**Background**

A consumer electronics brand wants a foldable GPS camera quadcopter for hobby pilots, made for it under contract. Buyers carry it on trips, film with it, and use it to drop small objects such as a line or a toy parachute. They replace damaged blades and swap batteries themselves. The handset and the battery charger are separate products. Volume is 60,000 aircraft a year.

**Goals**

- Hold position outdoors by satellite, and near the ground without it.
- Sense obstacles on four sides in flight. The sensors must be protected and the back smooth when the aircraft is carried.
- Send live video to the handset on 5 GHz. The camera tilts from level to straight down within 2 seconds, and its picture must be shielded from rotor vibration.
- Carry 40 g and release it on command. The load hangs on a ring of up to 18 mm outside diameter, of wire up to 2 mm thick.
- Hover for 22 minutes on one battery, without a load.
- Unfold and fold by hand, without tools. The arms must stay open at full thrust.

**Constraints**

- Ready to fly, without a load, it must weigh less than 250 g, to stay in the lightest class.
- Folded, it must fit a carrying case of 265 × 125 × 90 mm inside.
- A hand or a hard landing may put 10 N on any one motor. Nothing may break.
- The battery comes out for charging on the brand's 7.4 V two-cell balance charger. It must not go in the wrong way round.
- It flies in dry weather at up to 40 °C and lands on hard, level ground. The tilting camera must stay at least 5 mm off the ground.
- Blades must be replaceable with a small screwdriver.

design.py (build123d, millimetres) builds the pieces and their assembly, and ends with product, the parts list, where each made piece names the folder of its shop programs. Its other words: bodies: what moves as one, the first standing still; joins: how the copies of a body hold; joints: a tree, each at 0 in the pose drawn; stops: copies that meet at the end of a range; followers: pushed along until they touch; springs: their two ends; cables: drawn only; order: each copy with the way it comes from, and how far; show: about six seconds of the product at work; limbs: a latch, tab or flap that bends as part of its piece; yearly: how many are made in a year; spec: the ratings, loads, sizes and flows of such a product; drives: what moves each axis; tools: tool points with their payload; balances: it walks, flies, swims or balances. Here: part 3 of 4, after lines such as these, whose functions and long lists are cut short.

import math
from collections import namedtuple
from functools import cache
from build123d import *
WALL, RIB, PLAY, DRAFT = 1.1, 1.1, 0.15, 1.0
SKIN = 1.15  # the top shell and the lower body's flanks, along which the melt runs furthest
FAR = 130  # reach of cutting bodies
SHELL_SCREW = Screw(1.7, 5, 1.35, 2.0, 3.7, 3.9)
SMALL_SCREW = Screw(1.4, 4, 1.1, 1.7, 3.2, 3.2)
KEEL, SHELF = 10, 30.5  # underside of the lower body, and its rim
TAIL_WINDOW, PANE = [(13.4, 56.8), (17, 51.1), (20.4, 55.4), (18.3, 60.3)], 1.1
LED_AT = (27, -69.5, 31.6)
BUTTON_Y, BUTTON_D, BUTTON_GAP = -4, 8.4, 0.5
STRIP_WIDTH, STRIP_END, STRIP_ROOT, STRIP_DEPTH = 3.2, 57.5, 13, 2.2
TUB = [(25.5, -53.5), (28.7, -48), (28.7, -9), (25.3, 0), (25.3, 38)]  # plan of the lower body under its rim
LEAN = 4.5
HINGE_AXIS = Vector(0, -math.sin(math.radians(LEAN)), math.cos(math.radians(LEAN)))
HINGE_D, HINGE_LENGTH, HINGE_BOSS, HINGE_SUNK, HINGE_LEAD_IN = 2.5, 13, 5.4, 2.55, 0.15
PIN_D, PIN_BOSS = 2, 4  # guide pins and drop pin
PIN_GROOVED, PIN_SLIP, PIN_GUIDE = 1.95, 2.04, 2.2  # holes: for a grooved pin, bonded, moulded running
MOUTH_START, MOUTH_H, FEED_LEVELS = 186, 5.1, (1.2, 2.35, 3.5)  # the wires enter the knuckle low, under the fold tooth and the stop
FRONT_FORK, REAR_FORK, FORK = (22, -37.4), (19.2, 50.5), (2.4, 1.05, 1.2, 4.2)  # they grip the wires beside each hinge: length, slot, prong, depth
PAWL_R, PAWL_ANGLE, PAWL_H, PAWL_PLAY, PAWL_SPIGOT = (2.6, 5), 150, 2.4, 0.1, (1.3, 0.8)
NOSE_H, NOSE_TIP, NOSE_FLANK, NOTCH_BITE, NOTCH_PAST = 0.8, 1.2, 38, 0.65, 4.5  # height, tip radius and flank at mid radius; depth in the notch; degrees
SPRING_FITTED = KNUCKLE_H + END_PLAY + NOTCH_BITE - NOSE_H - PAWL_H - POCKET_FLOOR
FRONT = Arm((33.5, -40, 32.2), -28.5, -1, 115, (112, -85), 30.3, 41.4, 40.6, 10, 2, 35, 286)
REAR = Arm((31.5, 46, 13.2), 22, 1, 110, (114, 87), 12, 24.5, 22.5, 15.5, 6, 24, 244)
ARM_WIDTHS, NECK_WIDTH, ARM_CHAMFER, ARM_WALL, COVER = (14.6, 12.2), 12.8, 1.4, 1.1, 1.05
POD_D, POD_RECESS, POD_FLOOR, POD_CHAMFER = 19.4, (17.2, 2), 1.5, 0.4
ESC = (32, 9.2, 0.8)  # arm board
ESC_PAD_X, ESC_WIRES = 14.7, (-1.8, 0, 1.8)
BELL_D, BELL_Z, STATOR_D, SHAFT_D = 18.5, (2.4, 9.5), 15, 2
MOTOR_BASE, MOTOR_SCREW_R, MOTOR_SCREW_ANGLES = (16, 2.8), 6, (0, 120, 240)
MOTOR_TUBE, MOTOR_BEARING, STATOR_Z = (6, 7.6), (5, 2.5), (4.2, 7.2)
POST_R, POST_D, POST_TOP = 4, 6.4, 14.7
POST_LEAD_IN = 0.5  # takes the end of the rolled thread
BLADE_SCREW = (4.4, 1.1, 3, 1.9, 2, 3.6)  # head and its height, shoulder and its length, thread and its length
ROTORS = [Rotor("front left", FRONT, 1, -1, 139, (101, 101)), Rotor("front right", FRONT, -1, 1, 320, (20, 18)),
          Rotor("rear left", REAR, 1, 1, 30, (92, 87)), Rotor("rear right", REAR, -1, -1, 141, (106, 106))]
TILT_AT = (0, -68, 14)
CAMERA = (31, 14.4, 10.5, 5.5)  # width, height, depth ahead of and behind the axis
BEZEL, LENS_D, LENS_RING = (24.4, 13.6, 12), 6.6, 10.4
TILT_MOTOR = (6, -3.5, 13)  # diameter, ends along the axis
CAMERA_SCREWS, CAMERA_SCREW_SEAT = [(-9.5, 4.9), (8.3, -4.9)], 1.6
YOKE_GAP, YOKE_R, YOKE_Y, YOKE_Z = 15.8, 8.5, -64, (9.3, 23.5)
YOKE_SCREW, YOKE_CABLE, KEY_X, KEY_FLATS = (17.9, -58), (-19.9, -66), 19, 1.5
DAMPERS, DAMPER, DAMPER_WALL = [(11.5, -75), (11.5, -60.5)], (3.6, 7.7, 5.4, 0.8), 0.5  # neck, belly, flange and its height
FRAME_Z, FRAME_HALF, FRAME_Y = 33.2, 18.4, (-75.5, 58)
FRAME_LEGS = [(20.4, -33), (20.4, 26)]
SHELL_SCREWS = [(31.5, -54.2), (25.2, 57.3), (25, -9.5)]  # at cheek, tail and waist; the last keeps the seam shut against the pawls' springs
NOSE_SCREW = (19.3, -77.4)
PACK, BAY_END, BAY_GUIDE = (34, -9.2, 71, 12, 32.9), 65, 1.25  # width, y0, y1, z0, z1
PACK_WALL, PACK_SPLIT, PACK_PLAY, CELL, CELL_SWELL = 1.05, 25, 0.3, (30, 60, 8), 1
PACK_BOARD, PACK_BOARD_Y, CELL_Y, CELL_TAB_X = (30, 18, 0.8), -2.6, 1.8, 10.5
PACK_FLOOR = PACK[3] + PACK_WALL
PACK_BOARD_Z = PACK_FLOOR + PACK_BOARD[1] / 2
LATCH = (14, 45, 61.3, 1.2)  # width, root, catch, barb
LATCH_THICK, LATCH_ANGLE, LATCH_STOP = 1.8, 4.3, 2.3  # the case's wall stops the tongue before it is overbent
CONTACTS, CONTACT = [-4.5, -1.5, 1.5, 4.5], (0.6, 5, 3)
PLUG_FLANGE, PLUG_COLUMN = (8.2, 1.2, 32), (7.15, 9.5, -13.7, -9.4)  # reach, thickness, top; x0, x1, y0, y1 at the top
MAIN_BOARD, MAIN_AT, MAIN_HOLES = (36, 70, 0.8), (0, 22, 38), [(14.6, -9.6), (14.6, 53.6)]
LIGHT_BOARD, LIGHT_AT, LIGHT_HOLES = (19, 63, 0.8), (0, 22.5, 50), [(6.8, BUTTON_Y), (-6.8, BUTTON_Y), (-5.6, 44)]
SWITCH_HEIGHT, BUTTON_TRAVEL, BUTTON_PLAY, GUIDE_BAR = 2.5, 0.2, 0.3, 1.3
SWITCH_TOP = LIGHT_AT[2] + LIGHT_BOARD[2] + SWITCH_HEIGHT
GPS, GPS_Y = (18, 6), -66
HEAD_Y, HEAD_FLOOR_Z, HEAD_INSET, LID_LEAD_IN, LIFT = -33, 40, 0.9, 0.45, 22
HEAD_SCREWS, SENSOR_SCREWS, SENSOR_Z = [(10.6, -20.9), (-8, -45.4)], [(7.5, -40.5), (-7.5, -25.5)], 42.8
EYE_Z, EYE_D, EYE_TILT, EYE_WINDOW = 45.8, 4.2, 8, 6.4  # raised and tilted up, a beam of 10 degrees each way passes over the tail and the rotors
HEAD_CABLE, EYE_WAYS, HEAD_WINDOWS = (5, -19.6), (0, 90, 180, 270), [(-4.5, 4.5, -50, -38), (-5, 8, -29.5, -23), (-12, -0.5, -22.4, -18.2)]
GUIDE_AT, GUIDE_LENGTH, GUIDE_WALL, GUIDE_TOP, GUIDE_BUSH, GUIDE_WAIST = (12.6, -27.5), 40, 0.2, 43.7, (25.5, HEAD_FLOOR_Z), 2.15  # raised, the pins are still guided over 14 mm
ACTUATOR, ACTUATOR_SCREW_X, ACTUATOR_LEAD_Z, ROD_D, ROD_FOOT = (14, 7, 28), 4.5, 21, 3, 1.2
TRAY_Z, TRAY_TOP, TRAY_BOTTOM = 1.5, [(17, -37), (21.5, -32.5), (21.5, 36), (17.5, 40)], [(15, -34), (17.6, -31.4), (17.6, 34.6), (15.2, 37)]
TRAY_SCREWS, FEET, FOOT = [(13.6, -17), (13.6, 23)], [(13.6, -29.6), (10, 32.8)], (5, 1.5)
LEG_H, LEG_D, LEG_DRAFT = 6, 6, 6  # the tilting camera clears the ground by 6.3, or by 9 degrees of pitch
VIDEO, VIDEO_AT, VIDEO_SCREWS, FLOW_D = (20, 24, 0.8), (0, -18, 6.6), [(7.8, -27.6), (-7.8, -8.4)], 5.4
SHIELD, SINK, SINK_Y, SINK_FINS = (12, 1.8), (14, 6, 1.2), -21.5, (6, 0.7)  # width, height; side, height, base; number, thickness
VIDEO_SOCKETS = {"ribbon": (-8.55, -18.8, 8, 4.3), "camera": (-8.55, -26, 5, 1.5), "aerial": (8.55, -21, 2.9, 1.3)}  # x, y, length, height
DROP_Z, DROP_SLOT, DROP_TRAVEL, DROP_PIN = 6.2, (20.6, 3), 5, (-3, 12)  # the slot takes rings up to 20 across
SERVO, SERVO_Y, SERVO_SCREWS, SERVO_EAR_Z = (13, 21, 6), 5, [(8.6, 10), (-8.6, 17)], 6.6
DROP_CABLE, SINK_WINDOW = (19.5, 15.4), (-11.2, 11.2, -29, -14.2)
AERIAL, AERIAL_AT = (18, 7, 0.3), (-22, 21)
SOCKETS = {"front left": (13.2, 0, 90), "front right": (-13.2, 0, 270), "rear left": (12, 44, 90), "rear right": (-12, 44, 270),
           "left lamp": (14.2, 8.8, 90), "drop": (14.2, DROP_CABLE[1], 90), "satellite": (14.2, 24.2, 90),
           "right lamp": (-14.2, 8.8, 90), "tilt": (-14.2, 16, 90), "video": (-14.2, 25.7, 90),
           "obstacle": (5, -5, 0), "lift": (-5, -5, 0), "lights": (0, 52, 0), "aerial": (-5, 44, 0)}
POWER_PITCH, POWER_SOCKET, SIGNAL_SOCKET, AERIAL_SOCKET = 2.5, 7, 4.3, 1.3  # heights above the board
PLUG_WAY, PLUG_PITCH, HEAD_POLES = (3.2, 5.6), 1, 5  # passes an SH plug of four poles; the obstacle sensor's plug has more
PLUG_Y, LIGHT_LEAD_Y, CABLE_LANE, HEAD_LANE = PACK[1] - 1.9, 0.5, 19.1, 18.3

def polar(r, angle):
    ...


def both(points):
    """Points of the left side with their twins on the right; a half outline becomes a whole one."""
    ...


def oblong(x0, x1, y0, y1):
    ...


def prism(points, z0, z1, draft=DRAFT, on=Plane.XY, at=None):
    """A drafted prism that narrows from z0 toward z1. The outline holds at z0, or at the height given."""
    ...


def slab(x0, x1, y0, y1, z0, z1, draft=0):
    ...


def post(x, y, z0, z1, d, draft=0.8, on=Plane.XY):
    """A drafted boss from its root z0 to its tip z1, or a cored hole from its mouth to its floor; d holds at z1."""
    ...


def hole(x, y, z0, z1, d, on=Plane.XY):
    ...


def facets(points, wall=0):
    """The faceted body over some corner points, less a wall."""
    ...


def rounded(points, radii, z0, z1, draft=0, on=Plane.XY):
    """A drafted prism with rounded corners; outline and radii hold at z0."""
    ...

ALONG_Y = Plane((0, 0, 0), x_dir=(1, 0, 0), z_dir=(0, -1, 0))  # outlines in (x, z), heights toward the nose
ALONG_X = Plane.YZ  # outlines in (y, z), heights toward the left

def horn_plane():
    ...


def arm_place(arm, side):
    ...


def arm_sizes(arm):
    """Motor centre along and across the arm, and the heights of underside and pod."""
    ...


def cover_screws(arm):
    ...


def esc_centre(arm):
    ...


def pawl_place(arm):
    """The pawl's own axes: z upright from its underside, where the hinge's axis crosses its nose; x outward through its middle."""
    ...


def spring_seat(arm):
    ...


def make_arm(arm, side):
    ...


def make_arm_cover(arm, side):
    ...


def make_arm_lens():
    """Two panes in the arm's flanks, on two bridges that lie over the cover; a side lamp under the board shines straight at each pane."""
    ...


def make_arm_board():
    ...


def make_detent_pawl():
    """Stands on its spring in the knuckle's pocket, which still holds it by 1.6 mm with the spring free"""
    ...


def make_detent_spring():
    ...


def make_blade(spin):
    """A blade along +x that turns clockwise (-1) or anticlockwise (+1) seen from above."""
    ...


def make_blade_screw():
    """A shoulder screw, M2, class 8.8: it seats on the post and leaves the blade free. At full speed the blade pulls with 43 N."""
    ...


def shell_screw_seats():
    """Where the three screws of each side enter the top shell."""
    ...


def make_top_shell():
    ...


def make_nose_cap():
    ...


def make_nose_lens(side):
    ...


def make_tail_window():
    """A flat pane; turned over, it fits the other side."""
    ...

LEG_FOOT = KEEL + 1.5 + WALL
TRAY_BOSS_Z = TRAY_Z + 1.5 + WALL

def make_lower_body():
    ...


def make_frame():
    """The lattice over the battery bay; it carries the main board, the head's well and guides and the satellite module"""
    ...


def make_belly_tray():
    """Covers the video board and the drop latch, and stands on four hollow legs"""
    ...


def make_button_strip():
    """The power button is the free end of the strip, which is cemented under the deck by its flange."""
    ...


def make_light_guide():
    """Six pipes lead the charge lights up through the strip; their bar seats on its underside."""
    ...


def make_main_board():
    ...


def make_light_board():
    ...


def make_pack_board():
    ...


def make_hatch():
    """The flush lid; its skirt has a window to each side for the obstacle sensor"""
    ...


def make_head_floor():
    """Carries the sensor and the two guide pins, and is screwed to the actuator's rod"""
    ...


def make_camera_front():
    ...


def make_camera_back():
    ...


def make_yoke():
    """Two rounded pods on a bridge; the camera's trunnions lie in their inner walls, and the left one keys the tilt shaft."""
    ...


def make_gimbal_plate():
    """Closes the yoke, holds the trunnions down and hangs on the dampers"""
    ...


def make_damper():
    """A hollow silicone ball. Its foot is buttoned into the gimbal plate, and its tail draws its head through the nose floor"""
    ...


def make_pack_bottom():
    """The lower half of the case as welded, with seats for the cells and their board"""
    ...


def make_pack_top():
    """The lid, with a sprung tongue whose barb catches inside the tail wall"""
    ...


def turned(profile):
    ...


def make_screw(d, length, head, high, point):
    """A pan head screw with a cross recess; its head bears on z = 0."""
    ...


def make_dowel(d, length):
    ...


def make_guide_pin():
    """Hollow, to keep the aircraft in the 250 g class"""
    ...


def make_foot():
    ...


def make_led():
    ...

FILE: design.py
def make_motor_base():
    """The foot and bearing tube"""
    d, high = MOTOR_BASE
    with BuildPart() as part:
        add(turned([(MOTOR_BEARING[0] / 2, 0), (d / 2, 0), (d / 2, high - 0.6), (d / 2 - 0.6, high), (MOTOR_TUBE[0] / 2, high), (MOTOR_TUBE[0] / 2, MOTOR_TUBE[1]), (MOTOR_BEARING[0] / 2, MOTOR_TUBE[1])]))
        add([hole(*polar(MOTOR_SCREW_R, a), -1, high + 1, 1.6) for a in MOTOR_SCREW_ANGLES], mode=Mode.SUBTRACT)
        add([hole(*polar(MOTOR_SCREW_R - 0.2, a + 60), -1, high + 1, 3.6) for a in MOTOR_SCREW_ANGLES], mode=Mode.SUBTRACT)
    return part.part


def make_motor_stator():
    """Twelve wound teeth."""
    z0, z1 = STATOR_Z
    with BuildPart() as part:
        with BuildSketch(Plane.XY.offset(z0)):
            Circle(4)
            Circle(MOTOR_TUBE[0] / 2, mode=Mode.SUBTRACT)
            with PolarLocations(STATOR_D / 2 - 0.45, 12):
                Rectangle(0.6, 2.9)
        extrude(amount=z1 - z0)
        coil = rounded(oblong(-0.9, 0.9, z0 - 0.8, z1 + 0.8), 0.8, 3.8, STATOR_D / 2 - 0.6, -7, ALONG_X)
        add([coil.rotate(Axis.Z, 30 * k) for k in range(12)])
    return part.part


def make_motor_bearing():
    d, wide = MOTOR_BEARING
    return turned(oblong(SHAFT_D / 2 + 0.02, d / 2, 0, wide))


def make_motor_bell():
    """The bright steel ring with its fourteen magnets."""
    r, (z0, z1) = BELL_D / 2, BELL_Z
    with BuildPart() as part:
        add(turned([(r - 0.6, z0), (r, z0), (r, z1 - 0.7), (r - 0.2, z1 - 0.2), (r - 0.7, z1), (r - 1.2, z1), (r - 1.2, z1 - 1), (r - 0.6, z1 - 1)]))
        with Locations((0, 0, sum(STATOR_Z) / 2)):
            with PolarLocations(STATOR_D / 2 + 0.72, 14):
                Box(1, 2.8, 3.6)
    return part.part


def make_motor_cap():
    """The black spoked cap with its two blade posts, the shaft and the shaft's clip."""
    r, top = BELL_D / 2 - 1.2, BELL_Z[1]
    with BuildPart() as part:
        with BuildSketch(Plane.XY.offset(top - 1)):
            Circle(r)
            Circle(r - 0.7, mode=Mode.SUBTRACT)
            Circle(2.6)
            for angle in (60, 120):
                Rectangle(2 * r - 0.6, 1, rotation=angle)
            Rectangle(2 * r - 0.6, 3)
        extrude(amount=0.9)
        with Locations((POST_R, 0, top - 0.3), (-POST_R, 0, top - 0.3)):
            Cylinder(POST_D / 2, POST_TOP - top + 0.3, align=(Align.CENTER, Align.CENTER, Align.MIN))
        for depth, d in ((BLADE_SCREW[5] + 1, BLADE_SCREW[4]), (POST_LEAD_IN, BLADE_SCREW[4] + 0.1)):
            add([hole(x, 0, POST_TOP - depth, POST_TOP + 1, d) for x in (POST_R, -POST_R)], mode=Mode.SUBTRACT)
        add([hole(0, 0, -0.7, top - 0.5, SHAFT_D), hole(0, 0, -0.2, 0.15, 3.8), hole(0, 0, MOTOR_TUBE[1] + 0.05, top - 0.5, 3)])
    return part.part


def make_camera_module():
    """Sensor board, holder and lens barrel"""
    with BuildPart() as part:
        add([slab(-3.6, 3.6, -3.6, 3.6, 3.2, 4), slab(-3.5, 3.5, -3.5, 3.5, 4, 7), hole(0, 0, 7, 10.2, LENS_D)])
        add(post(0, 0, 10.2, 11.1, 2.4, 45))
    return part.part


def make_lens_ring():
    return turned(oblong(2.3, LENS_D / 2, 10.2, 11.2))


def make_tilt_motor():
    """Stepper and gearhead, square at the output end"""
    d, x0, x1 = TILT_MOTOR
    with BuildPart() as part:
        add([hole(0, 0, x0, x1 - 1, d, ALONG_X), slab(x1 - 6, x1, -d / 2, d / 2, -d / 2, d / 2)])
        add(hole(0, 0, x1 - 3, x1 + 1, SHAFT_D + 0.05, ALONG_X), mode=Mode.SUBTRACT)
    return part.part


def make_tilt_shaft():
    """The output shaft, with two flats"""
    with BuildPart() as part:
        add(hole(0, 0, TILT_MOTOR[2] - 2.95, KEY_X + 1.4, SHAFT_D, ALONG_X))
        add([slab(KEY_X - 0.7, FAR, *sorted((way * KEY_FLATS / 2, way * 2)), -2, 2) for way in (1, -1)], mode=Mode.SUBTRACT)
    return part.part


def make_lift_case():
    """Stepper and lead screw in their case"""
    wide, deep, high = ACTUATOR
    with BuildPart() as part:
        with BuildSketch():
            RectangleRounded(wide, deep, 1.5)
        extrude(amount=high)
        add([hole(0, 0, ROD_FOOT, high + 1, ROD_D + 0.1), *(hole(x, 0, -1, 3.6, 1.6) for x in (ACTUATOR_SCREW_X, -ACTUATOR_SCREW_X))], mode=Mode.SUBTRACT)
    return part.part


def make_lift_rod():
    """The rod, tapped M1.6"""
    top = HEAD_FLOOR_Z - KEEL - WALL
    return turned([(0, ROD_FOOT), (ROD_D / 2, ROD_FOOT), (ROD_D / 2, top), (0.8, top), (0.8, top - 3.6), (0, top - 3.6)])


def make_obstacle_sensor():
    """A board with an infrared eye to each side"""
    reach = {0: 19.2, 90: 14.6, 180: 16, 270: 14.6}
    eye = lambda a: hole(0, 0, 3.5 - reach[a], 0, EYE_D, ALONG_Y).moved(Location((0, -reach[a], EYE_Z), (-EYE_TILT, 0, 0))).rotate(Axis.Z, a)
    with BuildPart() as part:
        add([slab(-10, 10, -10, 10, SENSOR_Z, SENSOR_Z + 0.8), slab(-4.4, 4.4, -4.4, 4.4, SENSOR_Z + 0.8, EYE_Z + 1.4)])
        add([eye(a).split(Plane.XY.offset(SENSOR_Z + 0.2), keep=Keep.TOP) for a in EYE_WAYS])
        add([hole(x, y - HEAD_Y, SENSOR_Z - 1, SENSOR_Z + 2, SMALL_SCREW.clear) for x, y in SENSOR_SCREWS], mode=Mode.SUBTRACT)
    return part.part


def make_gps_module():
    """Receiver, compass and ceramic patch"""
    side, high = GPS
    with BuildPart() as part:
        add([slab(-side / 2, side / 2, -side / 2, side / 2, 0, 2), rounded(oblong(-8.5, 8.5, -8.5, 8.5), 1.5, 2, high - 0.1)])
        add([slab(-6.5, 6.5, -6.5, 6.5, high - 0.1, high), hole(0, 1.5, high, high + 0.5, 2)])
    return part.part


def make_video_module():
    """Video radio with its shield and three sockets, and the optical flow camera on its underside"""
    (wide, long, thick), y0 = VIDEO, VIDEO_AT[1]
    with BuildPart() as part:
        add([slab(-wide / 2, wide / 2, -long / 2, long / 2, 0, thick), slab(-SHIELD[0] / 2, SHIELD[0] / 2, SINK_Y - y0 - SINK[0] / 2, SINK_Y - y0 + SINK[0] / 2, thick, thick + SHIELD[1])])
        add([slab(x - 1.4, x + 1.4, y - y0 - length / 2, y - y0 + length / 2, thick, thick + high) for x, y, length, high in VIDEO_SOCKETS.values()])
        add([slab(-3.5, 3.5, -3.5, 3.5, -2.4, 0), hole(0, 0, -4.6, -2.4, FLOW_D)])
        add([hole(x - VIDEO_AT[0], y - y0, -1, 2, SMALL_SCREW.clear) for x, y in VIDEO_SCREWS], mode=Mode.SUBTRACT)
    return part.part


def make_heat_sink():
    """Sticks on the video module's shield and stands up through the keel; with it the module runs about 30 K over the air"""
    (side, high, base), (count, thick) = SINK, SINK_FINS
    with BuildPart() as part:
        Box(side, side, base, align=(Align.CENTER, Align.CENTER, Align.MIN))
        with GridLocations((side - thick) / (count - 1), 0, count, 1):
            Box(thick, side, high, align=(Align.CENTER, Align.CENTER, Align.MIN))
    return part.part


def make_aerial():
    """A printed dipole on film"""
    long, high, thick = AERIAL
    with BuildPart() as part:
        with BuildSketch():
            RectangleRounded(high, long, 1)
        extrude(amount=thick)
    return part.part


def make_drop_servo():
    """The case with its two ears"""
    wide, long, high = SERVO
    floor = TRAY_Z + WALL
    with BuildPart() as part:
        add(slab(-wide / 2, wide / 2, SERVO_Y, SERVO_Y + long, floor, floor + high))
        add([slab(*sorted((x * 0.7, x + math.copysign(1.7, x))), y - 1.8, y + 1.8, SERVO_EAR_Z, SERVO_EAR_Z + 0.8) for x, y in SERVO_SCREWS])
        add([hole(x, y, 0, KEEL, SMALL_SCREW.clear) for x, y in SERVO_SCREWS], mode=Mode.SUBTRACT)
        add(slab(-1.85, 1.85, SERVO_Y - 1, SERVO_Y + 4.6 + DROP_TRAVEL, DROP_Z - 1.85, DROP_Z + 1.85), mode=Mode.SUBTRACT)
    return part.part


def make_drop_slider():
    """The slider that carries the latch pin"""
    with BuildPart() as part:
        add(slab(-1.8, 1.8, SERVO_Y + 0.2, SERVO_Y + 4.6, DROP_Z - 1.8, DROP_Z + 1.8))
        add(hole(0, DROP_Z, 0, -sum(DROP_PIN), PIN_GROOVED, ALONG_Y), mode=Mode.SUBTRACT)
    return part.part


def make_cell():
    """A pouch cell with its two tabs"""
    wide, long, thick = CELL
    with BuildPart() as part:
        add(rounded(oblong(-wide / 2, wide / 2, 0, thick), 2, 0, -long, 0, ALONG_Y))
        add([slab(x - 2, x + 2, PACK_BOARD_Y - CELL_Y, 0.5, thick / 2 - 0.1, thick / 2 + 0.1) for x in (CELL_TAB_X, -CELL_TAB_X)])
    return part.part


def make_battery_plug():
    """Four bevelled blades on a post, with a flange down each side for slots in the airframe"""
    (thick, long, high), (reach, flange, top), foot = CONTACT, PLUG_FLANGE, PACK_SPLIT - 2.7
    tip = PACK[1] + long - 0.2
    sections = ((PLUG_Y, thick, high), (tip - 0.8, thick, high), (tip, thick / 3, high - 1.2))
    with BuildPart() as part:
        add(slab(-7, 7, PLUG_Y - 1.5, PLUG_Y + 1.5, foot, MAIN_AT[2]))
        add(prism(both([(flange / 2 - 0.3, foot), (flange / 2, foot + 0.6), (flange / 2, top)]), -reach, reach, 0, ALONG_X).moved(Pos(0, PLUG_Y)))
        add([facets([(x + u, y, PACK_SPLIT + v) for y, t, h in sections for u, v in oblong(-t / 2, t / 2, -h / 2, h / 2)]) for x in CONTACTS])
    return part.part


def make_battery_socket():
    """Sprung contacts for the four blades, behind funnels"""
    thick, long, high = CONTACT
    slots = [oblong(x - thick / 2, x + thick / 2, PACK_SPLIT - high / 2, PACK_SPLIT + high / 2) for x in CONTACTS]
    with BuildPart() as part:
        add(slab(-7, 7, PACK[1], PACK_BOARD_Y - PACK_BOARD[2], PACK_SPLIT - 2.7, PACK_SPLIT + 2.7))
        add([prism(slot, 1 - PACK[1], -PACK[1] - long - 0.1, 0, ALONG_Y) for slot in slots], mode=Mode.SUBTRACT)
        add([prism(slot, 0.1 - PACK[1], -PACK[1] - 0.6, 40, ALONG_Y, at=-PACK[1] - 0.6) for slot in slots], mode=Mode.SUBTRACT)
    return part.part


def make_switch_body():
    """The case over the dome"""
    with BuildPart() as part:
        add(slab(-2.1, 2.1, -1.6, 1.6, 0, SWITCH_HEIGHT - 0.6))
        add(hole(0, 0, 0.4, SWITCH_HEIGHT, 1.9), mode=Mode.SUBTRACT)
    return part.part


def make_switch_key():
    """The key on the dome"""
    return turned(oblong(0, 0.9, 0.4 + BUTTON_TRAVEL, SWITCH_HEIGHT))


# ---------------------------------------------------------------- places
def arm_frame(r, point, turn=(0, 0, 0)):
    """A place in a rotor's arm, given in the arm's own axes."""
    x, y, z = point
    return arm_place(r.arm, r.side) * Location((x, r.arm.hand * r.side * y, z), turn)


def pawl_at(r):
    return arm_frame(r, pawl_place(r.arm).position, (0, 0, r.arm.hand * r.side * PAWL_ANGLE))


def motor_seat(r):
    length, c, _, pod = arm_sizes(r.arm)
    return arm_frame(r, (length, c, pod - POD_RECESS[1]))


def rotor_place(r):
    return Location(motor_seat(r).position, (0, 0, r.angle))


def blade_place(r, k):
    return rotor_place(r) * Rot(0, 0, 180 * k) * Pos(POST_R, 0, POST_TOP) * Rot(0, 0, -r.spin * r.lags[k])


def pivot_of(r):
    return Vector(r.side * r.arm.pivot[0], *r.arm.pivot[1:])


def aerial_place(side):
    y, z = AERIAL_AT
    return Location((side * (TUB[1][0] - SKIN - (SHELF - z) * math.tan(math.radians(DRAFT))), y, z), (0, -side * (90 - DRAFT), 0))


def tail_window_place(side):
    middle = horn_plane().offset(-PANE / 2)
    mirrored = lambda v: Vector(side * v.X, v.Y, v.Z)
    return Plane(mirrored(middle.origin), x_dir=mirrored(middle.x_dir), z_dir=mirrored(middle.z_dir) * side).location


def up_from(x, y, z):
    """The place of a screw that is driven upward."""
    return Location((x, y, z), (180, 0, 0))


def standing(point):
    """A point of the aircraft as it stands on its legs."""
    return (BODY * Pos(point)).position


BODY = Pos(0, 0, LEG_H)
CAMERA_AT = Pos(TILT_AT)
LIFT_AT = Pos(0, HEAD_Y, KEEL + WALL)
SWITCH_AT = Pos(0, BUTTON_Y, LIGHT_AT[2] + LIGHT_BOARD[2])

if __name__ == "__main__":
    shell_screw, small_screw = make_screw(SHELL_SCREW.d, SHELL_SCREW.length, 3.2, 1.4, 1.4), make_screw(SMALL_SCREW.d, SMALL_SCREW.length, 2.7, 1.15, 1.1)
    long_screw, machine_screw = make_screw(SMALL_SCREW.d, 5, 2.7, 1.15, 1.1), make_screw(1.6, 4, 3.2, 1.3, 0)
    hinge_pin, guide_pin, pawl, spring = make_dowel(HINGE_D, HINGE_LENGTH), make_guide_pin(), make_detent_pawl(), make_detent_spring()
    base, stator, bearing, bell, cap = make_motor_base(), make_motor_stator(), make_motor_bearing(), make_motor_bell(), make_motor_cap()
    blade_a, blade_b, blade_screw, arm_lens, arm_board = make_blade(-1), make_blade(1), make_blade_screw(), make_arm_lens(), make_arm_board()
    damper, led, foot, cell, aerial, pane = make_damper(), make_led(), make_foot(), make_cell(), make_aerial(), make_tail_window()
    assembly = Compound(children=[
        BODY * make_lower_body(),  # Lower body-1
        BODY * make_top_shell(),  # Top shell-1
        BODY * make_nose_cap(),  # Nose cap-1
        BODY * make_frame(),  # Frame-1
        BODY * make_belly_tray(),  # Belly tray-1
        BODY * make_nose_lens(1),  # Left nose lens-1
        BODY * make_nose_lens(-1),  # Right nose lens-1
        *[BODY * Location((x, y + 1, z), (90, 0, 0)) * led for x, y, z in both([LED_AT])],  # Nose lamp
        *[BODY * tail_window_place(side) * pane for side in (1, -1)],  # Tail window
        BODY * make_button_strip(),  # Button strip-1
        BODY * make_light_guide(),  # Light guide-1
        BODY * Location(LIGHT_AT) * make_light_board(),  # Light board-1
        BODY * SWITCH_AT * make_switch_body(),  # Power switch-1
        BODY * SWITCH_AT * make_switch_key(),  # Power switch key-1
        BODY * Location(MAIN_AT) * make_main_board(),  # Main board-1
        BODY * make_battery_plug(),  # Battery plug-1
        BODY * Location((0, GPS_Y, FRAME_Z + WALL)) * make_gps_module(),  # Satellite module-1
        BODY * Location(VIDEO_AT) * make_video_module(),  # Video module-1
        BODY * Location((0, SINK_Y, VIDEO_AT[2] + VIDEO[2] + SHIELD[1])) * make_heat_sink(),  # Heat sink-1
        *[BODY * aerial_place(side) * aerial for side in (1, -1)],  # Aerial
        BODY * make_drop_servo(),  # Drop servo-1
        BODY * make_drop_slider(),  # Drop slider-1
        BODY * Location((0, DROP_PIN[0], DROP_Z), (-90, 0, 0)) * make_dowel(PIN_D, DROP_PIN[1]),  # Drop pin-1
        *[BODY * Location((x, y, TRAY_Z - LEG_H)) * foot for x, y in both(FEET)],  # Foot
        BODY * make_hatch(),  # Hatch-1
        BODY * make_head_floor(),  # Head floor-1
        BODY * Location((0, HEAD_Y, 0)) * make_obstacle_sensor(),  # Obstacle sensor-1
        *[BODY * Location((x, y, GUIDE_TOP - GUIDE_LENGTH)) * guide_pin for x, y in both([GUIDE_AT])],  # Guide pin
        BODY * LIFT_AT * make_lift_case(),  # Lift actuator-1
        BODY * LIFT_AT * make_lift_rod(),  # Lift rod-1
        BODY * make_yoke(),  # Yoke-1
        BODY * make_gimbal_plate(),  # Gimbal plate-1
        *[BODY * Location((x, y, (YOKE_Z[1] + SHELF) / 2)) * damper for x, y in both(DAMPERS)],  # Damper
        BODY * CAMERA_AT * make_camera_front(),  # Camera front-1
        BODY * CAMERA_AT * make_camera_back(),  # Camera back-1
        BODY * CAMERA_AT * Rot(90, 0, 0) * make_camera_module(),  # Camera module-1
        BODY * CAMERA_AT * Rot(90, 0, 0) * make_lens_ring(),  # Lens ring-1
        BODY * CAMERA_AT * make_tilt_motor(),  # Tilt motor-1
        BODY * CAMERA_AT * make_tilt_shaft(),  # Tilt shaft-1
        BODY * make_pack_bottom(),  # Pack bottom-1
        BODY * make_pack_top(),  # Pack top-1
        BODY * Location((0, PACK_BOARD_Y, PACK_BOARD_Z), (90, 0, 0)) * make_pack_board(),  # Pack board-1
        BODY * make_battery_socket(),  # Battery socket-1
        *[BODY * Location((0, CELL_Y, PACK_FLOOR + k * CELL[2])) * cell for k in range(2)],  # Cell
        BODY * arm_place(FRONT, 1) * make_arm(FRONT, 1),  # Front left arm-1
        BODY * arm_place(FRONT, -1) * make_arm(FRONT, -1),  # Front right arm-1
        BODY * arm_place(REAR, 1) * make_arm(REAR, 1),  # Rear left arm-1
        BODY * arm_place(REAR, -1) * make_arm(REAR, -1),  # Rear right arm-1
        BODY * arm_place(FRONT, 1) * make_arm_cover(FRONT, 1),  # Front left cover-1
        BODY * arm_place(FRONT, -1) * make_arm_cover(FRONT, -1),  # Front right cover-1
        BODY * arm_place(REAR, 1) * make_arm_cover(REAR, 1),  # Rear left cover-1
        BODY * arm_place(REAR, -1) * make_arm_cover(REAR, -1),  # Rear right cover-1
        *[BODY * arm_frame(r, (arm_sizes(r.arm)[0] - r.arm.lamp, *arm_sizes(r.arm)[1:3])) * arm_lens for r in ROTORS],  # Arm lens
        *[BODY * arm_frame(r, esc_centre(r.arm)) * arm_board for r in ROTORS],  # Arm board
        *[BODY * Location(pivot_of(r), (LEAN, 0, 0)) * Pos(0, 0, -HINGE_SUNK) * hinge_pin for r in ROTORS],  # Hinge pin
        *[BODY * arm_frame(r, spring_seat(r.arm)) * spring for r in ROTORS],  # Detent spring
        *[BODY * pawl_at(r) * pawl for r in ROTORS],  # Detent pawl
        *[BODY * motor_seat(r) * base for r in ROTORS],  # Motor base
        *[BODY * motor_seat(r) * stator for r in ROTORS],  # Motor stator
        *[BODY * motor_seat(r) * Pos(0, 0, z) * bearing for r in ROTORS for z in (0.2, MOTOR_TUBE[1] - MOTOR_BEARING[1])],  # Motor bearing
        *[BODY * rotor_place(r) * bell for r in ROTORS],  # Motor bell
        *[BODY * rotor_place(r) * cap for r in ROTORS],  # Motor cap
        *[BODY * blade_place(r, k) * blade_a for r in ROTORS if r.spin < 0 for k in range(2)],  # Blade A
        *[BODY * blade_place(r, k) * blade_b for r in ROTORS if r.spin > 0 for k in range(2)],  # Blade B
        *[BODY * blade_place(r, k) * blade_screw for r in ROTORS for k in range(2)],  # Blade screw
        *[BODY * motor_seat(r) * up_from(*polar(MOTOR_SCREW_R, a), -POD_FLOOR) * machine_screw for r in ROTORS for a in MOTOR_SCREW_ANGLES],  # Motor screw
        *[BODY * arm_frame(r, (x, y, arm_sizes(r.arm)[2] + COVER + 0.2), (180, 0, 0)) * small_screw for r in ROTORS for x, y in cover_screws(r.arm)],  # Cover screw
        *[BODY * up_from(x, y, z - WALL) * shell_screw for x, y, z in both(shell_screw_seats())],  # Shell screw
        *[BODY * up_from(x, y, SHELF - WALL) * shell_screw for x, y in both([NOSE_SCREW])],  # Nose screw
        *[BODY * up_from(x, y, LEG_FOOT - WALL) * shell_screw for x, y in both(FRAME_LEGS)],  # Frame screw
        *[BODY * up_from(x, y, TRAY_BOSS_Z - WALL) * shell_screw for x, y in both(TRAY_SCREWS)],  # Tray screw
        *[BODY * Location((x, y, MAIN_AT[2] + MAIN_BOARD[2])) * shell_screw for x, y in both(MAIN_HOLES)],  # Board screw
        *[BODY * up_from(x, y, LIGHT_AT[2]) * small_screw for x, y in LIGHT_HOLES],  # Light board screw
        *[BODY * Location((x, y, VIDEO_AT[2] + VIDEO[2])) * small_screw for x, y in VIDEO_SCREWS],  # Video screw
        *[BODY * Location((x, y, SERVO_EAR_Z + 0.8)) * small_screw for x, y in SERVO_SCREWS],  # Servo screw
        *[BODY * up_from(x, y, HEAD_FLOOR_Z) * long_screw for x, y in HEAD_SCREWS],  # Head screw
        *[BODY * Location((x, y, SENSOR_Z + 0.8)) * small_screw for x, y in SENSOR_SCREWS],  # Sensor screw
        BODY * Location((0, HEAD_Y, HEAD_FLOOR_Z + WALL)) * machine_screw,  # Rod screw-1
        *[BODY * up_from(x, HEAD_Y, KEEL) * machine_screw for x in (ACTUATOR_SCREW_X, -ACTUATOR_SCREW_X)],  # Actuator screw
        *[BODY * Location((x, y, YOKE_Z[1] + WALL)) * long_screw for x, y in both([YOKE_SCREW])],  # Yoke screw
        *[BODY * CAMERA_AT * Location((x, CAMERA_SCREW_SEAT, z), (-90, 0, 0)) * long_screw for x, z in CAMERA_SCREWS],  # Camera screw
    ])


# ---------------------------------------------------------------- product
GREY, BLACK, BLADE_GREY = "#6c6d70 plastic", "#141415 plastic", "#404042 plastic"
MOTOR = "brushless outrunner motor 1503, 2500 rpm/V, 7.4 V 25 W, with two blade posts"
TILT_DRIVE = "geared stepper motor 6 mm, 100:1, 5 V 0.3 W"
LIFT_DRIVE = "micro linear actuator, stepper and lead screw, 22 mm stroke, 5 V 0.5 W"
DROP_DRIVE = "micro linear servo, 5 mm stroke, 5 V 0.5 W"
CAMERA_UNIT = "camera module 1080p with 120 degree lens, 3.3 V 0.4 W"
SWITCH = "tactile switch 4.2 x 3.2 x 2.5, 1.6 N, 12 V 50 mA"


def made(material, finish, *names):
    return {name: {"folder": name.lower().replace(" ", "_"), "material": material, "finish": finish} for name in names}


def bought(what, *names, **more):
    return {name: {"bought": what, **more} for name in names}


def tapped(d, pitch, holes, z0, z1):
    return [{"male": False, "d": d, "pitch": pitch, "from": [x, y, z0], "to": [x, y, z1]} for x, y in holes]


def copies(name, count, first=0):
    return [f"{name}-{first + k + 1}" for k in range(count)]


def one(*names):
    return [f"{name}-1" for name in names]


def put(names, way=None, travel=None, **more):
    step = {"put": [names] if isinstance(names, str) else names, **more}
    return {**step, "from": list(way), "travel": travel} if way else step


UP, DOWN, AHEAD, ASTERN = (0, 0, 1), (0, 0, -1), (0, -1, 0), (0, 1, 0)
ARM_NAMES = [f"{r.name.capitalize()} arm" for r in ROTORS]
COVER_NAMES = [f"{r.name.capitalize()} cover" for r in ROTORS]

pieces = {
    **made("ABS", GREY, "Lower body", "Top shell", "Nose cap", "Frame", "Belly tray", "Button strip", "Hatch", "Head floor", "Pack top", *ARM_NAMES, *COVER_NAMES),
    "Pack bottom": {"folder": "pack_bottom", "material": "ABS", "finish": GREY, "set": True},  # the weld melts the ridges on its rim
    **made("ABS", BLACK, "Yoke", "Gimbal plate", "Camera front", "Camera back"),
    **made("PC", "clear", "Light guide"),
    **made("PC", "#97989b plastic", "Left nose lens", "Right nose lens"),  # frosted
    **made("PC", "#48494b plastic", "Tail window", "Arm lens"),  # smoked
    **made("PA6-GF30", BLADE_GREY, "Blade A", "Blade B"),
    **made("silicone", "black rubber", "Damper"),
    **made("acetal (POM)", "white plastic", "Detent pawl"),
    **made("FR4", "green plastic", "Main board", "Light board", "Pack board", "Arm board"),
    **made("spring steel", "steel", "Detent spring"),
    # The blade screws and all M1.6 screws come with a dry nylon patch on the thread, since liquid locker cracks ABS.
    # The M1.6 are tightened to 0.03 N m over the patch's drag, 17 MPa under the head. The patch is left off the drawing
    "Blade screw": {"folder": "blade_screw", "material": "bolt steel 23MnB4", "finish": "blackened steel",
                    "threads": [{"male": True, "d": BLADE_SCREW[4], "pitch": 0.4, "from": [0, 0, 0], "to": [0, 0, -BLADE_SCREW[5]]}]},
    **bought(MOTOR, "Motor base", material="aluminium", finish="black paint", grams=1.4, threads=tapped(1.6, 0.35, [polar(MOTOR_SCREW_R, a) for a in MOTOR_SCREW_ANGLES], 0, MOTOR_BASE[1])),
    **bought(MOTOR, "Motor stator", material="copper", finish="copper", grams=3.2),
    **bought(MOTOR, "Motor bearing", material="steel", finish="steel", grams=0.2),
    **bought(MOTOR, "Motor bell", material="steel", finish="chrome", grams=2.9),
    **bought(MOTOR, "Motor cap", material="aluminium", finish="black paint", grams=1.1, threads=tapped(BLADE_SCREW[4], 0.4, both([(POST_R, 0)]), POST_TOP - POST_LEAD_IN, POST_TOP - BLADE_SCREW[5] - 1)),
    **bought(TILT_DRIVE, "Tilt motor", material="steel", finish="steel", grams=1.6),
    **bought(TILT_DRIVE, "Tilt shaft", material="steel", finish="steel", grams=0.2),

    **bought(LIFT_DRIVE, "Lift actuator", material="plastic", finish=BLACK, grams=3.8, threads=tapped(1.6, 0.35, both([(ACTUATOR_SCREW_X, 0)]), 0, 3.6)),
    **bought(LIFT_DRIVE, "Lift rod", material="steel", finish="steel", grams=0.8, threads=tapped(1.6, 0.35, [(0, 0)], HEAD_FLOOR_Z - KEEL - WALL, HEAD_FLOOR_Z - KEEL - WALL - 3.6)),
    **bought(DROP_DRIVE, "Drop servo", material="plastic", finish=BLACK, grams=1.8),
    **bought(DROP_DRIVE, "Drop slider", material="acetal (POM)", finish="white plastic", grams=0.1),
    **bought(CAMERA_UNIT, "Camera module", material="plastic", finish=BLACK, grams=1.2),
    **bought(CAMERA_UNIT, "Lens ring", material="aluminium", finish="aluminium", grams=0.05),
    **bought(SWITCH, "Power switch", "Power switch key", material="plastic", finish=BLACK, grams=0.03),
    **bought("four-way infrared obstacle sensor module, 3.3 V 0.15 W", "Obstacle sensor", material="plastic", finish=BLACK, grams=2.5),
    **bought("GPS and compass module with 18 mm ceramic patch, 3.3 V 0.1 W", "Satellite module", material="ceramic", finish="#c9ae8c plastic", grams=6.5),
    **bought("5 GHz video module with optical flow camera, 5 V 1.5 W", "Video module", material="FR4", finish="#1d4f91 plastic", grams=3),
    **bought("self-adhesive aluminium heat sink 14 x 14 x 6", "Heat sink", material="aluminium", finish="aluminium", grams=1.4),
    **bought("self-adhesive printed aerial, 2.4 and 5 GHz, 18 x 7", "Aerial", material="FR4", finish=BLACK, grams=0.1),
    **bought("lithium polymer cell 803060, 3.7 V 1300 mAh 15C", "Cell", material="aluminium", finish="aluminium", grams=25.5),
    **bought("blade battery plug, 4 poles, 3 mm pitch, 15 A", "Battery plug", material="PA6", finish=BLACK, grams=1.3),
    **bought("blade battery socket, 4 poles, 3 mm pitch, 15 A", "Battery socket", material="PA6", finish=BLACK, grams=0.8),
    **bought("LED 3", "Nose lamp", finish="clear"),
    **bought(f"FOOT {FOOT[0]}x{FOOT[1]}", "Foot"),
    **bought(f"ISO2338 {HINGE_D}x{HINGE_LENGTH}", "Hinge pin"),
    # Its three ridges, 2.15 across, bite into the slider; they are left off the drawing
    **bought(f"half-length grooved pin ISO 8745 {PIN_D}x{DROP_PIN[1]}", "Drop pin", material="stainless steel 303", finish="steel", grams=0.3),
    **bought(f"hard-drawn stainless tubular pin {PIN_D} x {GUIDE_WALL} x {GUIDE_LENGTH}, deburred", "Guide pin", material="stainless steel 304", finish="steel", grams=0.36),
    **bought("ISO7045 M1.6x4", "Motor screw", "Rod screw", "Actuator screw"),
    **bought("TAPPING 1.7x5", "Shell screw", "Nose screw", "Frame screw", "Tray screw", "Board screw"),
    **bought("TAPPING 1.4x4", "Cover screw", "Light board screw", "Video screw", "Servo screw", "Sensor screw"),
    **bought("TAPPING 1.4x5", "Head screw", "Yoke screw", "Camera screw"),
}

bodies = {
    "airframe": one("Lower body"),
    "camera": [*one("Camera front", "Camera back", "Camera module", "Lens ring", "Tilt motor"), *copies("Camera screw", 2)],
    "head": [*one("Hatch", "Head floor", "Obstacle sensor", "Lift rod", "Rod screw"), *copies("Guide pin", 2), *copies("Head screw", 2), *copies("Sensor screw", 2)],
    "drop bolt": one("Drop slider", "Drop pin"),
    "pack": [*one("Pack bottom", "Pack top", "Pack board", "Battery socket"), *copies("Cell", 2)],
    "switch key": one("Power switch key"),
}
joins = [
    ["Left nose lens-1", "Nose cap-1", "glue"], ["Right nose lens-1", "Nose cap-1", "glue"], ["Nose lamp-1", "Left nose lens-1", "glue"], ["Nose lamp-2", "Right nose lens-1", "glue"],
    ["Tail window-1", "Top shell-1", "glue"], ["Tail window-2", "Top shell-1", "glue"], ["Button strip-1", "Top shell-1", "glue"], ["Light guide-1", "Button strip-1", "glue"],
    ["Power switch-1", "Light board-1", "solder"], ["Battery plug-1", "Main board-1", "solder"], ["Battery socket-1", "Pack board-1", "solder"],
    ["Camera module-1", "Camera front-1", "glue"], ["Lens ring-1", "Camera module-1", "glue"], ["Drop pin-1", "Drop slider-1", "press"],
    ["Pack top-1", "Pack bottom-1", "weld"],  # ultrasonic
    *([name, "Pack board-1", "solder"] for name in copies("Cell", 2)),
    *([name, "Head floor-1", "glue"] for name in copies("Guide pin", 2)),
    # These are held by double-sided tape or their own adhesive backs
    ["Satellite module-1", "Frame-1", "glue"], ["Heat sink-1", "Video module-1", "glue"], ["Cell-1", "Pack bottom-1", "glue"], ["Cell-2", "Cell-1", "glue"],
    *([name, "Lower body-1", "glue"] for name in copies("Aerial", 2)),
    *([name, "Belly tray-1", "glue"] for name in copies("Foot", 4)),
]
joints = [
    {"name": "camera tilt", "type": "hinge", "on": "airframe", "moves": "camera", "at": standing(TILT_AT), "axis": [1, 0, 0], "range": [0, 90]},
    {"name": "head lift", "type": "slide", "on": "airframe", "moves": "head", "at": standing((0, HEAD_Y, HEAD_FLOOR_Z)), "axis": UP, "range": [0, LIFT]},
    {"name": "drop latch", "type": "slide", "on": "airframe", "moves": "drop bolt", "at": standing((0, 0, DROP_Z)), "axis": ASTERN, "range": [0, DROP_TRAVEL]},
    {"name": "battery", "type": "slide", "on": "airframe", "moves": "pack", "at": standing((0, BAY_END, PACK_SPLIT)), "axis": ASTERN, "range": [0, 76], "comes_out": True, "after": {"pack latch": LATCH_ANGLE}},
    {"name": "switch", "type": "slide", "on": "airframe", "moves": "switch key", "at": standing((0, BUTTON_Y, SWITCH_TOP)), "axis": DOWN, "range": [0, BUTTON_TRAVEL]},
]
limbs = [
    {"name": "pack latch", "of": "Pack top-1", "box": [[-LATCH[0] / 2 - 0.3, LATCH[1] + 0.5, PACK[4] - LATCH_THICK - 0.3], [LATCH[0] / 2 + 0.3, PACK[2] + 1, PACK[4] + 3]],
     "at": [0, LATCH[1], PACK[4] - LATCH_THICK / 2], "axis": [-1, 0, 0], "range": [0, LATCH_ANGLE]},
    {"name": "power button", "of": "Button strip-1", "box": [[-BUTTON_D, BUTTON_Y - BUTTON_D, 50], [BUTTON_D, STRIP_ROOT - 0.5, 62]], "at": [0, STRIP_ROOT, 58], "axis": [1, 0, 0],
     "range": [0, round(math.degrees((BUTTON_PLAY + BUTTON_TRAVEL) / (STRIP_ROOT - BUTTON_Y)), 1)]},
]
stops = [{"joint": "battery", "at": 0, "between": ["Pack bottom-1", "Lower body-1"]}, {"joint": "head lift", "at": 0, "between": ["Head floor-1", "Frame-1"]},
         {"joint": "camera tilt", "at": 0, "between": ["Camera front-1", "Gimbal plate-1"]}]
followers = [{"joint": "switch", "between": ["Power switch key-1", "power button"], "toward": -1}]
drives = [
    {"joint": "camera tilt", "by": ["Tilt shaft-1", "Tilt motor-1"], "rated": 0.008, "peak": 0.012, "speed": 60},
    {"joint": "head lift", "by": ["Lift actuator-1", "Lift rod-1"], "rated": 2, "peak": 3, "speed": 12},
    {"joint": "drop latch", "by": ["Drop servo-1", "Drop slider-1"], "rated": 1.5, "peak": 2.4, "speed": 40},
]
springs, arm_groups, blade_steps, flung = [], [], [], {}
BLADE_LAGS = (-113, 114)  # a blade swings between these angles behind its flying position, until it meets the other's boss


def parked(r):
    """Joint values that lay a rotor's blades in line with its arm, for folding."""
    heading = arm_place(r.arm, r.side).orientation.Z
    return {f"{r.name} rotor": round((heading - r.angle + 90) % 180 - 90), **{f"{r.name} blade {k + 1}": r.spin * lag for k, lag in enumerate(r.lags)}}


for n, r in enumerate(ROTORS):
    arm, cover, pawl_name, spring_name = f"{ARM_NAMES[n]}-1", f"{COVER_NAMES[n]}-1", f"Detent pawl-{n + 1}", f"Detent spring-{n + 1}"
    fixed = [f"Motor base-{n + 1}", f"Motor stator-{n + 1}", *copies("Motor bearing", 2, 2 * n)]
    turning = [f"Motor bell-{n + 1}", f"Motor cap-{n + 1}"]
    blades = copies("Blade A" if r.spin < 0 else "Blade B", 2, 2 * sum(o.spin == r.spin for o in ROTORS[:n]))
    seat_at = standing(arm_frame(r, spring_seat(r.arm)).position)
    pawl_foot = seat_at + Vector(0, 0, SPRING_FITTED)
    bodies[f"{r.name} arm"] = [arm, cover, f"Arm lens-{n + 1}", f"Arm board-{n + 1}", spring_name, *fixed, *copies("Motor screw", 3, 3 * n), *copies("Cover screw", 4, 4 * n)]
    bodies[f"{r.name} bell"] = [*turning, *copies("Blade screw", 2, 2 * n)]
    bodies[f"{r.name} pawl"] = [pawl_name]
    joints += [
        {"name": f"{r.name} fold", "type": "hinge", "on": "airframe", "moves": f"{r.name} arm", "at": standing(pivot_of(r)), "axis": HINGE_AXIS * (-r.arm.hand * r.side),
         "range": [0, r.arm.sweep], "after": parked(r), "holds_by": [pawl_name, "Top shell-1"]},
        {"name": f"{r.name} detent", "type": "slide", "on": f"{r.name} arm", "moves": f"{r.name} pawl", "at": pawl_foot, "axis": DOWN, "range": [0, NOTCH_BITE + 0.15]},
        {"name": f"{r.name} rotor", "type": "hinge", "on": f"{r.name} arm", "moves": f"{r.name} bell", "at": standing(motor_seat(r).position), "axis": UP},
    ]
    # The blades hang free, and spinning flings them straight
    for k, blade in enumerate(blades):
        bodies[f"{r.name} blade {k + 1}"] = [blade]
        joints.append({"name": f"{r.name} blade {k + 1}", "type": "hinge", "on": f"{r.name} bell", "moves": f"{r.name} blade {k + 1}", "at": standing(blade_place(r, k).position),
                       "axis": UP, "range": sorted(r.spin * (r.lags[k] - lag) for lag in BLADE_LAGS), "after": {f"{r.name} blade {2 - k}": r.spin * r.lags[1 - k]}, "holds_by": "load"})
        flung[f"{r.name} blade {k + 1}"] = r.spin * r.lags[k]
        blade_steps += [put(blade, UP, 10), put(f"Blade screw-{2 * n + k + 1}", UP, 10)]
    stops += [{"joint": f"{r.name} fold", "at": at, "between": [arm, "Top shell-1"]} for at in (0, r.arm.sweep)]
    followers.append({"joint": f"{r.name} detent", "between": [pawl_name, "Top shell-1"], "toward": -1})
    springs.append({"copy": spring_name, "from": [f"{r.name} arm", seat_at], "to": [f"{r.name} pawl", pawl_foot]})
    # 2500 rpm/V gives 3.8 mN m an ampere. A rotor lifts 0.61 N at 6,000 rpm and 6 mN m (hover), and 1.3 N at 8,800 rpm and 13 mN m (3.5 A)
    drives.append({"joint": f"{r.name} rotor", "by": [fixed[1], turning[0]], "rated": 0.01, "peak": 0.013, "speed": 8800 * 6})
    arm_groups.append({"group": f"{r.name} arm", "steps": [
        put(arm), put(fixed + turning, UP, 15), put(copies("Motor screw", 3, 3 * n), DOWN, 14), put(f"Arm board-{n + 1}", DOWN, 10), put(f"Arm lens-{n + 1}", DOWN, 10),
        put(cover, DOWN, 12), put(copies("Cover screw", 4, 4 * n), DOWN, 8)]})

order = [
    *arm_groups,
    {"group": "camera", "steps": [put("Camera front-1"), put(one("Camera module", "Lens ring"), ASTERN, 14), put(one("Tilt motor", "Tilt shaft"), ASTERN, 8),
                                  put("Camera back-1", ASTERN, 10), put(copies("Camera screw", 2), ASTERN, 12)]},
    {"group": "hanger", "steps": [put("Gimbal plate-1"), put(copies("Damper", 4), UP, 5)]},
    {"group": "gimbal", "steps": [put("Yoke-1"), put("@camera", UP, 20), put("@hanger", UP, 10), put(copies("Yoke screw", 2), UP, 8)]},
    {"group": "head", "steps": [put("Head floor-1"), put(copies("Guide pin", 2), DOWN, 6), put(one("Lift actuator", "Lift rod"), DOWN, 40), put("Rod screw-1", UP, 8),
                                put("Obstacle sensor-1", UP, 6), put(copies("Sensor screw", 2), UP, 10), put("Hatch-1", UP, 12), put(copies("Head screw", 2), DOWN, 42)]},
    {"group": "belly", "steps": [put("Belly tray-1"), put("Video module-1", UP, 10), put(copies("Video screw", 2), UP, 8), put("Heat sink-1", UP, 8),
                                 put("@drop", UP, 10), put(copies("Servo screw", 2), UP, 8), put(copies("Foot", 4), DOWN, 4)]},
    {"group": "nose", "steps": [put("Nose cap-1"), put(one("Left nose lens", "Right nose lens"), AHEAD, 20), put(copies("Nose lamp", 2), ASTERN, 20)]},
    {"group": "lights", "steps": [put("Light board-1"), put(one("Power switch", "Power switch key"), UP, 4)]},
    {"group": "top", "steps": [put("Top shell-1"), put(copies("Tail window", 2), UP, 4), put("Button strip-1", DOWN, 45), put("Light guide-1", DOWN, 45),
                               put("@lights", DOWN, 35), put(copies("Light board screw", len(LIGHT_HOLES)), DOWN, 36)]},
    {"group": "flight board", "steps": [put("Main board-1"), put("Battery plug-1", DOWN, 4)]},
    {"group": "cells", "steps": [put("Pack board-1"), put("Battery socket-1", AHEAD, 4), put("Cell-1", ASTERN, 4), put("Cell-2", ASTERN, 62)]},
    {"group": "pack", "steps": [put("Pack bottom-1"), put("@cells", UP, 16), put("Pack top-1", UP, 10)]},
    # The gimbal is hung first, while the dampers' tails can be gripped from above
    put("Lower body-1"), put("@gimbal", DOWN, 36), put(copies("Hinge pin", 4), tuple(HINGE_AXIS), 24),
    put("Aerial-1", path=[[-4, 0, 0], [0, 0, 18]]), put("Aerial-2", path=[[4, 0, 0], [0, 0, 18]]),
    put("Frame-1", UP, 30), put(copies("Frame screw", 4), DOWN, 14), put("Satellite module-1", UP, 8),
    # The head's two leads go down through the well's floor and up again through the plug's opening, before the main board covers it
    put("@head", UP, 56), put(copies("Actuator screw", 2), DOWN, 12),
    put("@flight board", UP, 36), put(copies("Board screw", 4), UP, 8),
    # The leads of camera, main board and aerial hang through the keel's window and are plugged into the video module before the tray closes it
    put("@belly", DOWN, 14), put(copies("Tray screw", 4), DOWN, 14),
    put("@nose", UP, 22), put(copies("Nose screw", 2), DOWN, 34),
    # The arms stand on their pins and the pawls in their pockets; the top shell comes down along the pins
    *(put(f"@{r.name} arm", tuple(HINGE_AXIS), 36) for r in ROTORS), put(copies("Detent spring", 4), UP, 10), put(copies("Detent pawl", 4), UP, 6),
    put("@top", path=[list(HINGE_AXIS * 2.8), [0, 0, 45]]), put(copies("Shell screw", 2 * len(SHELL_SCREWS)), DOWN, 36),
    *blade_steps,
    put("@pack", ASTERN, 80),
]
order.insert(0, {"group": "drop", "steps": [put(one("Drop servo", "Drop slider")), put("Drop pin-1", AHEAD, 6)]})

# Supply and wiring
# 7.4 V, 11 A at full thrust, from the pack through its 20 A fuse, its guard and the blade plug to the main switch, a P-channel FET that cuts off all that follows.
#     The power button closes it, and the controller's pulses keep it closed: it opens when they stop, or when a long press resets the controller.
#     From the main board's inner planes to each arm board (a 4 A fuse, a shunt with its amplifier, three half bridges of 5 A) by a three-wire feed on an XH plug of 3 A;
#     from it three phases to the motor (1.7 A in hover, 3.5 A for seconds). The arm board limits the motor to 3.5 A and its feed to 2.8 A.
#     The pack is charged on a balance charger through the same socket, whose third pole is the cells' middle; in flight the controller watches each cell by it.
#     The pack goes in one way only, and its cells are soldered in.
# 5 V, 2 A from the main board's converter:
#     tilt and lift steppers (a DRV8847 each, four wires), drop servo (three wires), video module (a ribbon of six), nose lamps (a transistor, two wires each)
# 3.3 V, 0.6 A from its regulator: controller, inertial sensor, barometer, receiver, and by ribbons the satellite module, obstacle sensor and light board
# The video module feeds the camera by a flat lead through the hollow trunnion. Each radio has its aerial on a coaxial lead. The thin leads end in SH plugs.
# A bead of silicone relieves each soldered wire end; it is left off the drawing
POWER_WIRE, SIGNAL_WIRE, COAX = 1.1, 0.5, 0.8  # 0.2 and 0.03 mm2; the camera's flat lead is as thick as a signal wire
LEFT, RIGHT, BOARD_TOP = (1, 0, 0), (-1, 0, 0), MAIN_AT[2] + MAIN_BOARD[2]
EDGE_Y, VIDEO_TOP = MAIN_AT[1] - MAIN_BOARD[1] / 2 - 0.5, VIDEO_AT[2] + VIDEO[2]


def cable(d, colour, *legs):
    return {"d": d, "finish": f"{colour} rubber", "through": [stop for leg in legs for stop in leg]}


def ribbon(cores, step, *legs):
    """Signal wires side by side, each one step from the last."""
    shifted = lambda k: [[body, list(Vector(p) + Vector(step) * (k - (cores - 1) / 2)), d] for leg in legs for body, p, d in leg]
    return [cable(SIGNAL_WIRE, "grey" if k else "red", shifted(k)) for k in range(cores)]


def on(body, *stops, side=1):
    """Points and directions of a cable on one body; side -1 mirrors them."""
    return [[body, list(standing((side * p[0], p[1], p[2]))), list(Vector(side * d[0], d[1], d[2]).normalized())] for p, d in stops]


def on_arm(r, *stops):
    return on(f"{r.name} arm", *((tuple(arm_frame(r, p).position), tuple(arm_frame(r, d).position - pivot_of(r))) for p, d in stops))


def backward(stops):
    return [(p, tuple(-v for v in d)) for p, d in reversed(stops)]


def forward(name, x, z, shift=0):
    """From a socket at the board's side into a lane beside the board, and ahead past the head."""
    x0, y = abs(SOCKETS[name][0]), SOCKETS[name][1] + shift
    return [((x0, y, BOARD_TOP + SIGNAL_SOCKET), UP), ((x0 + 2.8, y - 1, BOARD_TOP + 7.4), (1, -0.7, 0)), ((x, y - 7, z), AHEAD), ((x, -12, z), AHEAD), ((x + 0.8, -34, z - 4), (0, -1, -0.15))]


def over_front(name, shift=0):
    """From a socket over the board's front edge and down."""
    x, y = SOCKETS[name][0] + shift, SOCKETS[name][1]
    return [((x, y, BOARD_TOP + SIGNAL_SOCKET), UP), ((x, (y + EDGE_Y) / 2, BOARD_TOP + 8.6), AHEAD), ((x, EDGE_Y, BOARD_TOP + 4), DOWN), ((x, EDGE_Y, 29), DOWN)]


def trunnion(dy, dz):
    """Out of the camera's hollow trunnion, up through the yoke and the nose floor."""
    (_, y, z), (x, hole_y) = TILT_AT, YOKE_CABLE
    return [*on("camera", ((-CAMERA[0] / 2 + 3, y + dy, z + dz), RIGHT)),
            *on("airframe", ((-17.4, y + dy, z + dz), RIGHT), ((x + dz, y + dy + 0.3, z + 2.6), (0, 0.25, 1)), ((x + dz, hole_y + dy, YOKE_Z[1]), UP), ((x + dz, hole_y + dy, SHELF + 0.5), UP))]


cables = []
for r in ROTORS:
    length, c, z0, pod = arm_sizes(r.arm)
    (ex, _, ez), (px, py, pz), seat, lead_x = esc_centre(r.arm), r.arm.pivot, pod - POD_RECESS[1], length - MOTOR_SCREW_R
    for k, colour in enumerate(("red", "black", "white")):
        pad, z, top = r.arm.hand * r.side * ESC_WIRES[k], FEED_LEVELS[k], ez + ESC[2]
        x, y, plug = abs(SOCKETS[r.name][0]), SOCKETS[r.name][1] + r.side * POWER_PITCH * (k - 1), BOARD_TOP + POWER_SOCKET + 1
        if r.arm is FRONT:
            (fx, fy), level = FRONT_FORK, FRAME_Z + WALL + 0.6 + z - FEED_LEVELS[0]
            way = [((x + 1.4, y - 4.2, plug + 3.4), (0.6, -1, 0)), ((HEAD_LANE, -17, 45.4 + 1.2 * k), (0.1, -1, -0.5)), ((HEAD_LANE, fy + 5.4, level + 1.2), (0, -1, -0.45)),
                   ((fx - FORK[0] / 2, fy, level), (1, -0.1, 0)), ((fx + FORK[0] / 2, fy, level), (1, 0.1, -0.1))]
            round_pin = [((0, -3.3, z), LEFT), ((4.2, -2.2, z + 0.4), (1, 0.3, 0.1))]
        else:
            (fx, fy), level = REAR_FORK, pz + z + 0.1
            way = [(((x + CABLE_LANE) / 2, y + 1, plug + 3.6), (1, 0.4, 0)), ((CABLE_LANE, y + 4, plug - 1), (0, 0.4, -1)), ((fx, fy + 7.2 - 1.2 * k, level + 6 - 1.2 * k), DOWN),
                   ((fx, fy + FORK[0] / 2, level), AHEAD), ((fx, fy - FORK[0] / 2, level), (0.25, -1, 0))]
            round_pin = [((-2.9, -2.8, z), (1, -0.1, 0)), ((0.4, -3.3, z), LEFT), ((3.7, -0.2, z + 0.4), (0.5, 1, 0.1)), ((7.5, 4, z + 1), (1, 0.5, 0.05))]
        boss_x = cover_screws(r.arm)[0][0]
        cables.append(cable(POWER_WIRE, colour, on("airframe", ((x, y, plug - 1), UP), ((x, y, plug), UP), *way, side=r.side), on_arm(
            r, *round_pin, ((boss_x, c + 0.7 * pad - 1.3, top + 2.6), (1, 0.1 * pad, 0.15)),
            ((ex - ESC_PAD_X - 3.7, c + pad, top + 3.7), LEFT), ((ex - ESC_PAD_X, c + pad, top), DOWN))))
        phase = c + (k - 1) * (POWER_WIRE + 0.05)
        cables.append(cable(POWER_WIRE, "black", on_arm(
            r, ((ex + ESC_PAD_X, c + ESC_WIRES[k], top), UP), ((ex + ESC_PAD_X + 3.8, c + 0.7 * ESC_WIRES[k] - 0.9, top + 3.8), (1, -0.15 * k - 0.1, 0)),
            ((lead_x - 3.8, phase - 0.9, z0 + 4.5), (1, 0.2, 0)), ((lead_x, phase, z0 + 8.2), UP), ((lead_x, phase, seat + STATOR_Z[0] - 0.9), UP))))
for side, name in ((1, "left lamp"), (-1, "right lamp")):
    for way, colour in ((1, "red"), (-1, "black")):
        x, y, z = LED_AT
        cables.append(cable(SIGNAL_WIRE, colour, on("airframe", *forward(name, CABLE_LANE + 1.2, 44 + way * 0.3, -way * PLUG_PITCH / 2), ((22.8 + way * 0.3, -52, 36.5), (0.3, -1, -0.4)),
                                                    ((x + way * 1.25, y + 5, z), AHEAD), side=side)))
for k, colour in enumerate(("blue", "white", "yellow", "red")):
    pin, dy, dz = k - 1.5, 0.55 * (k % 2), 0.55 * (k // 2 - 0.5)
    cables.append(cable(SIGNAL_WIRE, colour, on("airframe", *over_front("lift", pin), ((-2.5 + 0.6 * pin, -20, ACTUATOR_LEAD_Z + 0.5), (0.3, -1, -0.2)), ((0.6 * pin, HEAD_Y + ACTUATOR[1] / 2, ACTUATOR_LEAD_Z), AHEAD))))
    cables.append(cable(SIGNAL_WIRE, colour, on("camera", ((TILT_MOTOR[1], TILT_AT[1] + dy, TILT_AT[2] + dz), RIGHT)), trunnion(dy, dz),
                        on("airframe", ((-YOKE_CABLE[0] - dz, YOKE_CABLE[1] + 7, 38 - dy), (0, 1, 0.5)), *backward(forward("tilt", CABLE_LANE - dz, 46.6 - dy, pin)), side=-1)))
for k, colour in enumerate(("red", "black", "white")):
    (x, y), shift = DROP_CABLE, 0.55 * (k - 1)
    cables.append(cable(SIGNAL_WIRE, colour, on("airframe", ((SOCKETS["drop"][0], y + k - 1, BOARD_TOP + SIGNAL_SOCKET), UP), ((16.7, y + shift, BOARD_TOP + 6.8), LEFT),
                                                ((x - 0.3, y + shift, BOARD_TOP + 4.3), DOWN), ((x - 0.3, y + shift, KEEL), DOWN), ((x - 3, y + shift, KEEL - 2.7), RIGHT),
                                                ((SERVO[0] / 2, y + shift, KEEL - 2.7), RIGHT))))
(hx, hy), (cx, cy), (vx, vy, _) = HEAD_CABLE, YOKE_CABLE, SOCKETS["video"]
aerial_pad = lambda side: tuple((aerial_place(side) * Pos(0, 0, AERIAL[2])).position)


def into_video(name):
    """Down through the keel's window into a socket of the video module."""
    x, y, _, high = VIDEO_SOCKETS[name]
    return [((x, y, KEEL + 3), DOWN), ((x, y, VIDEO_TOP + high), DOWN)]
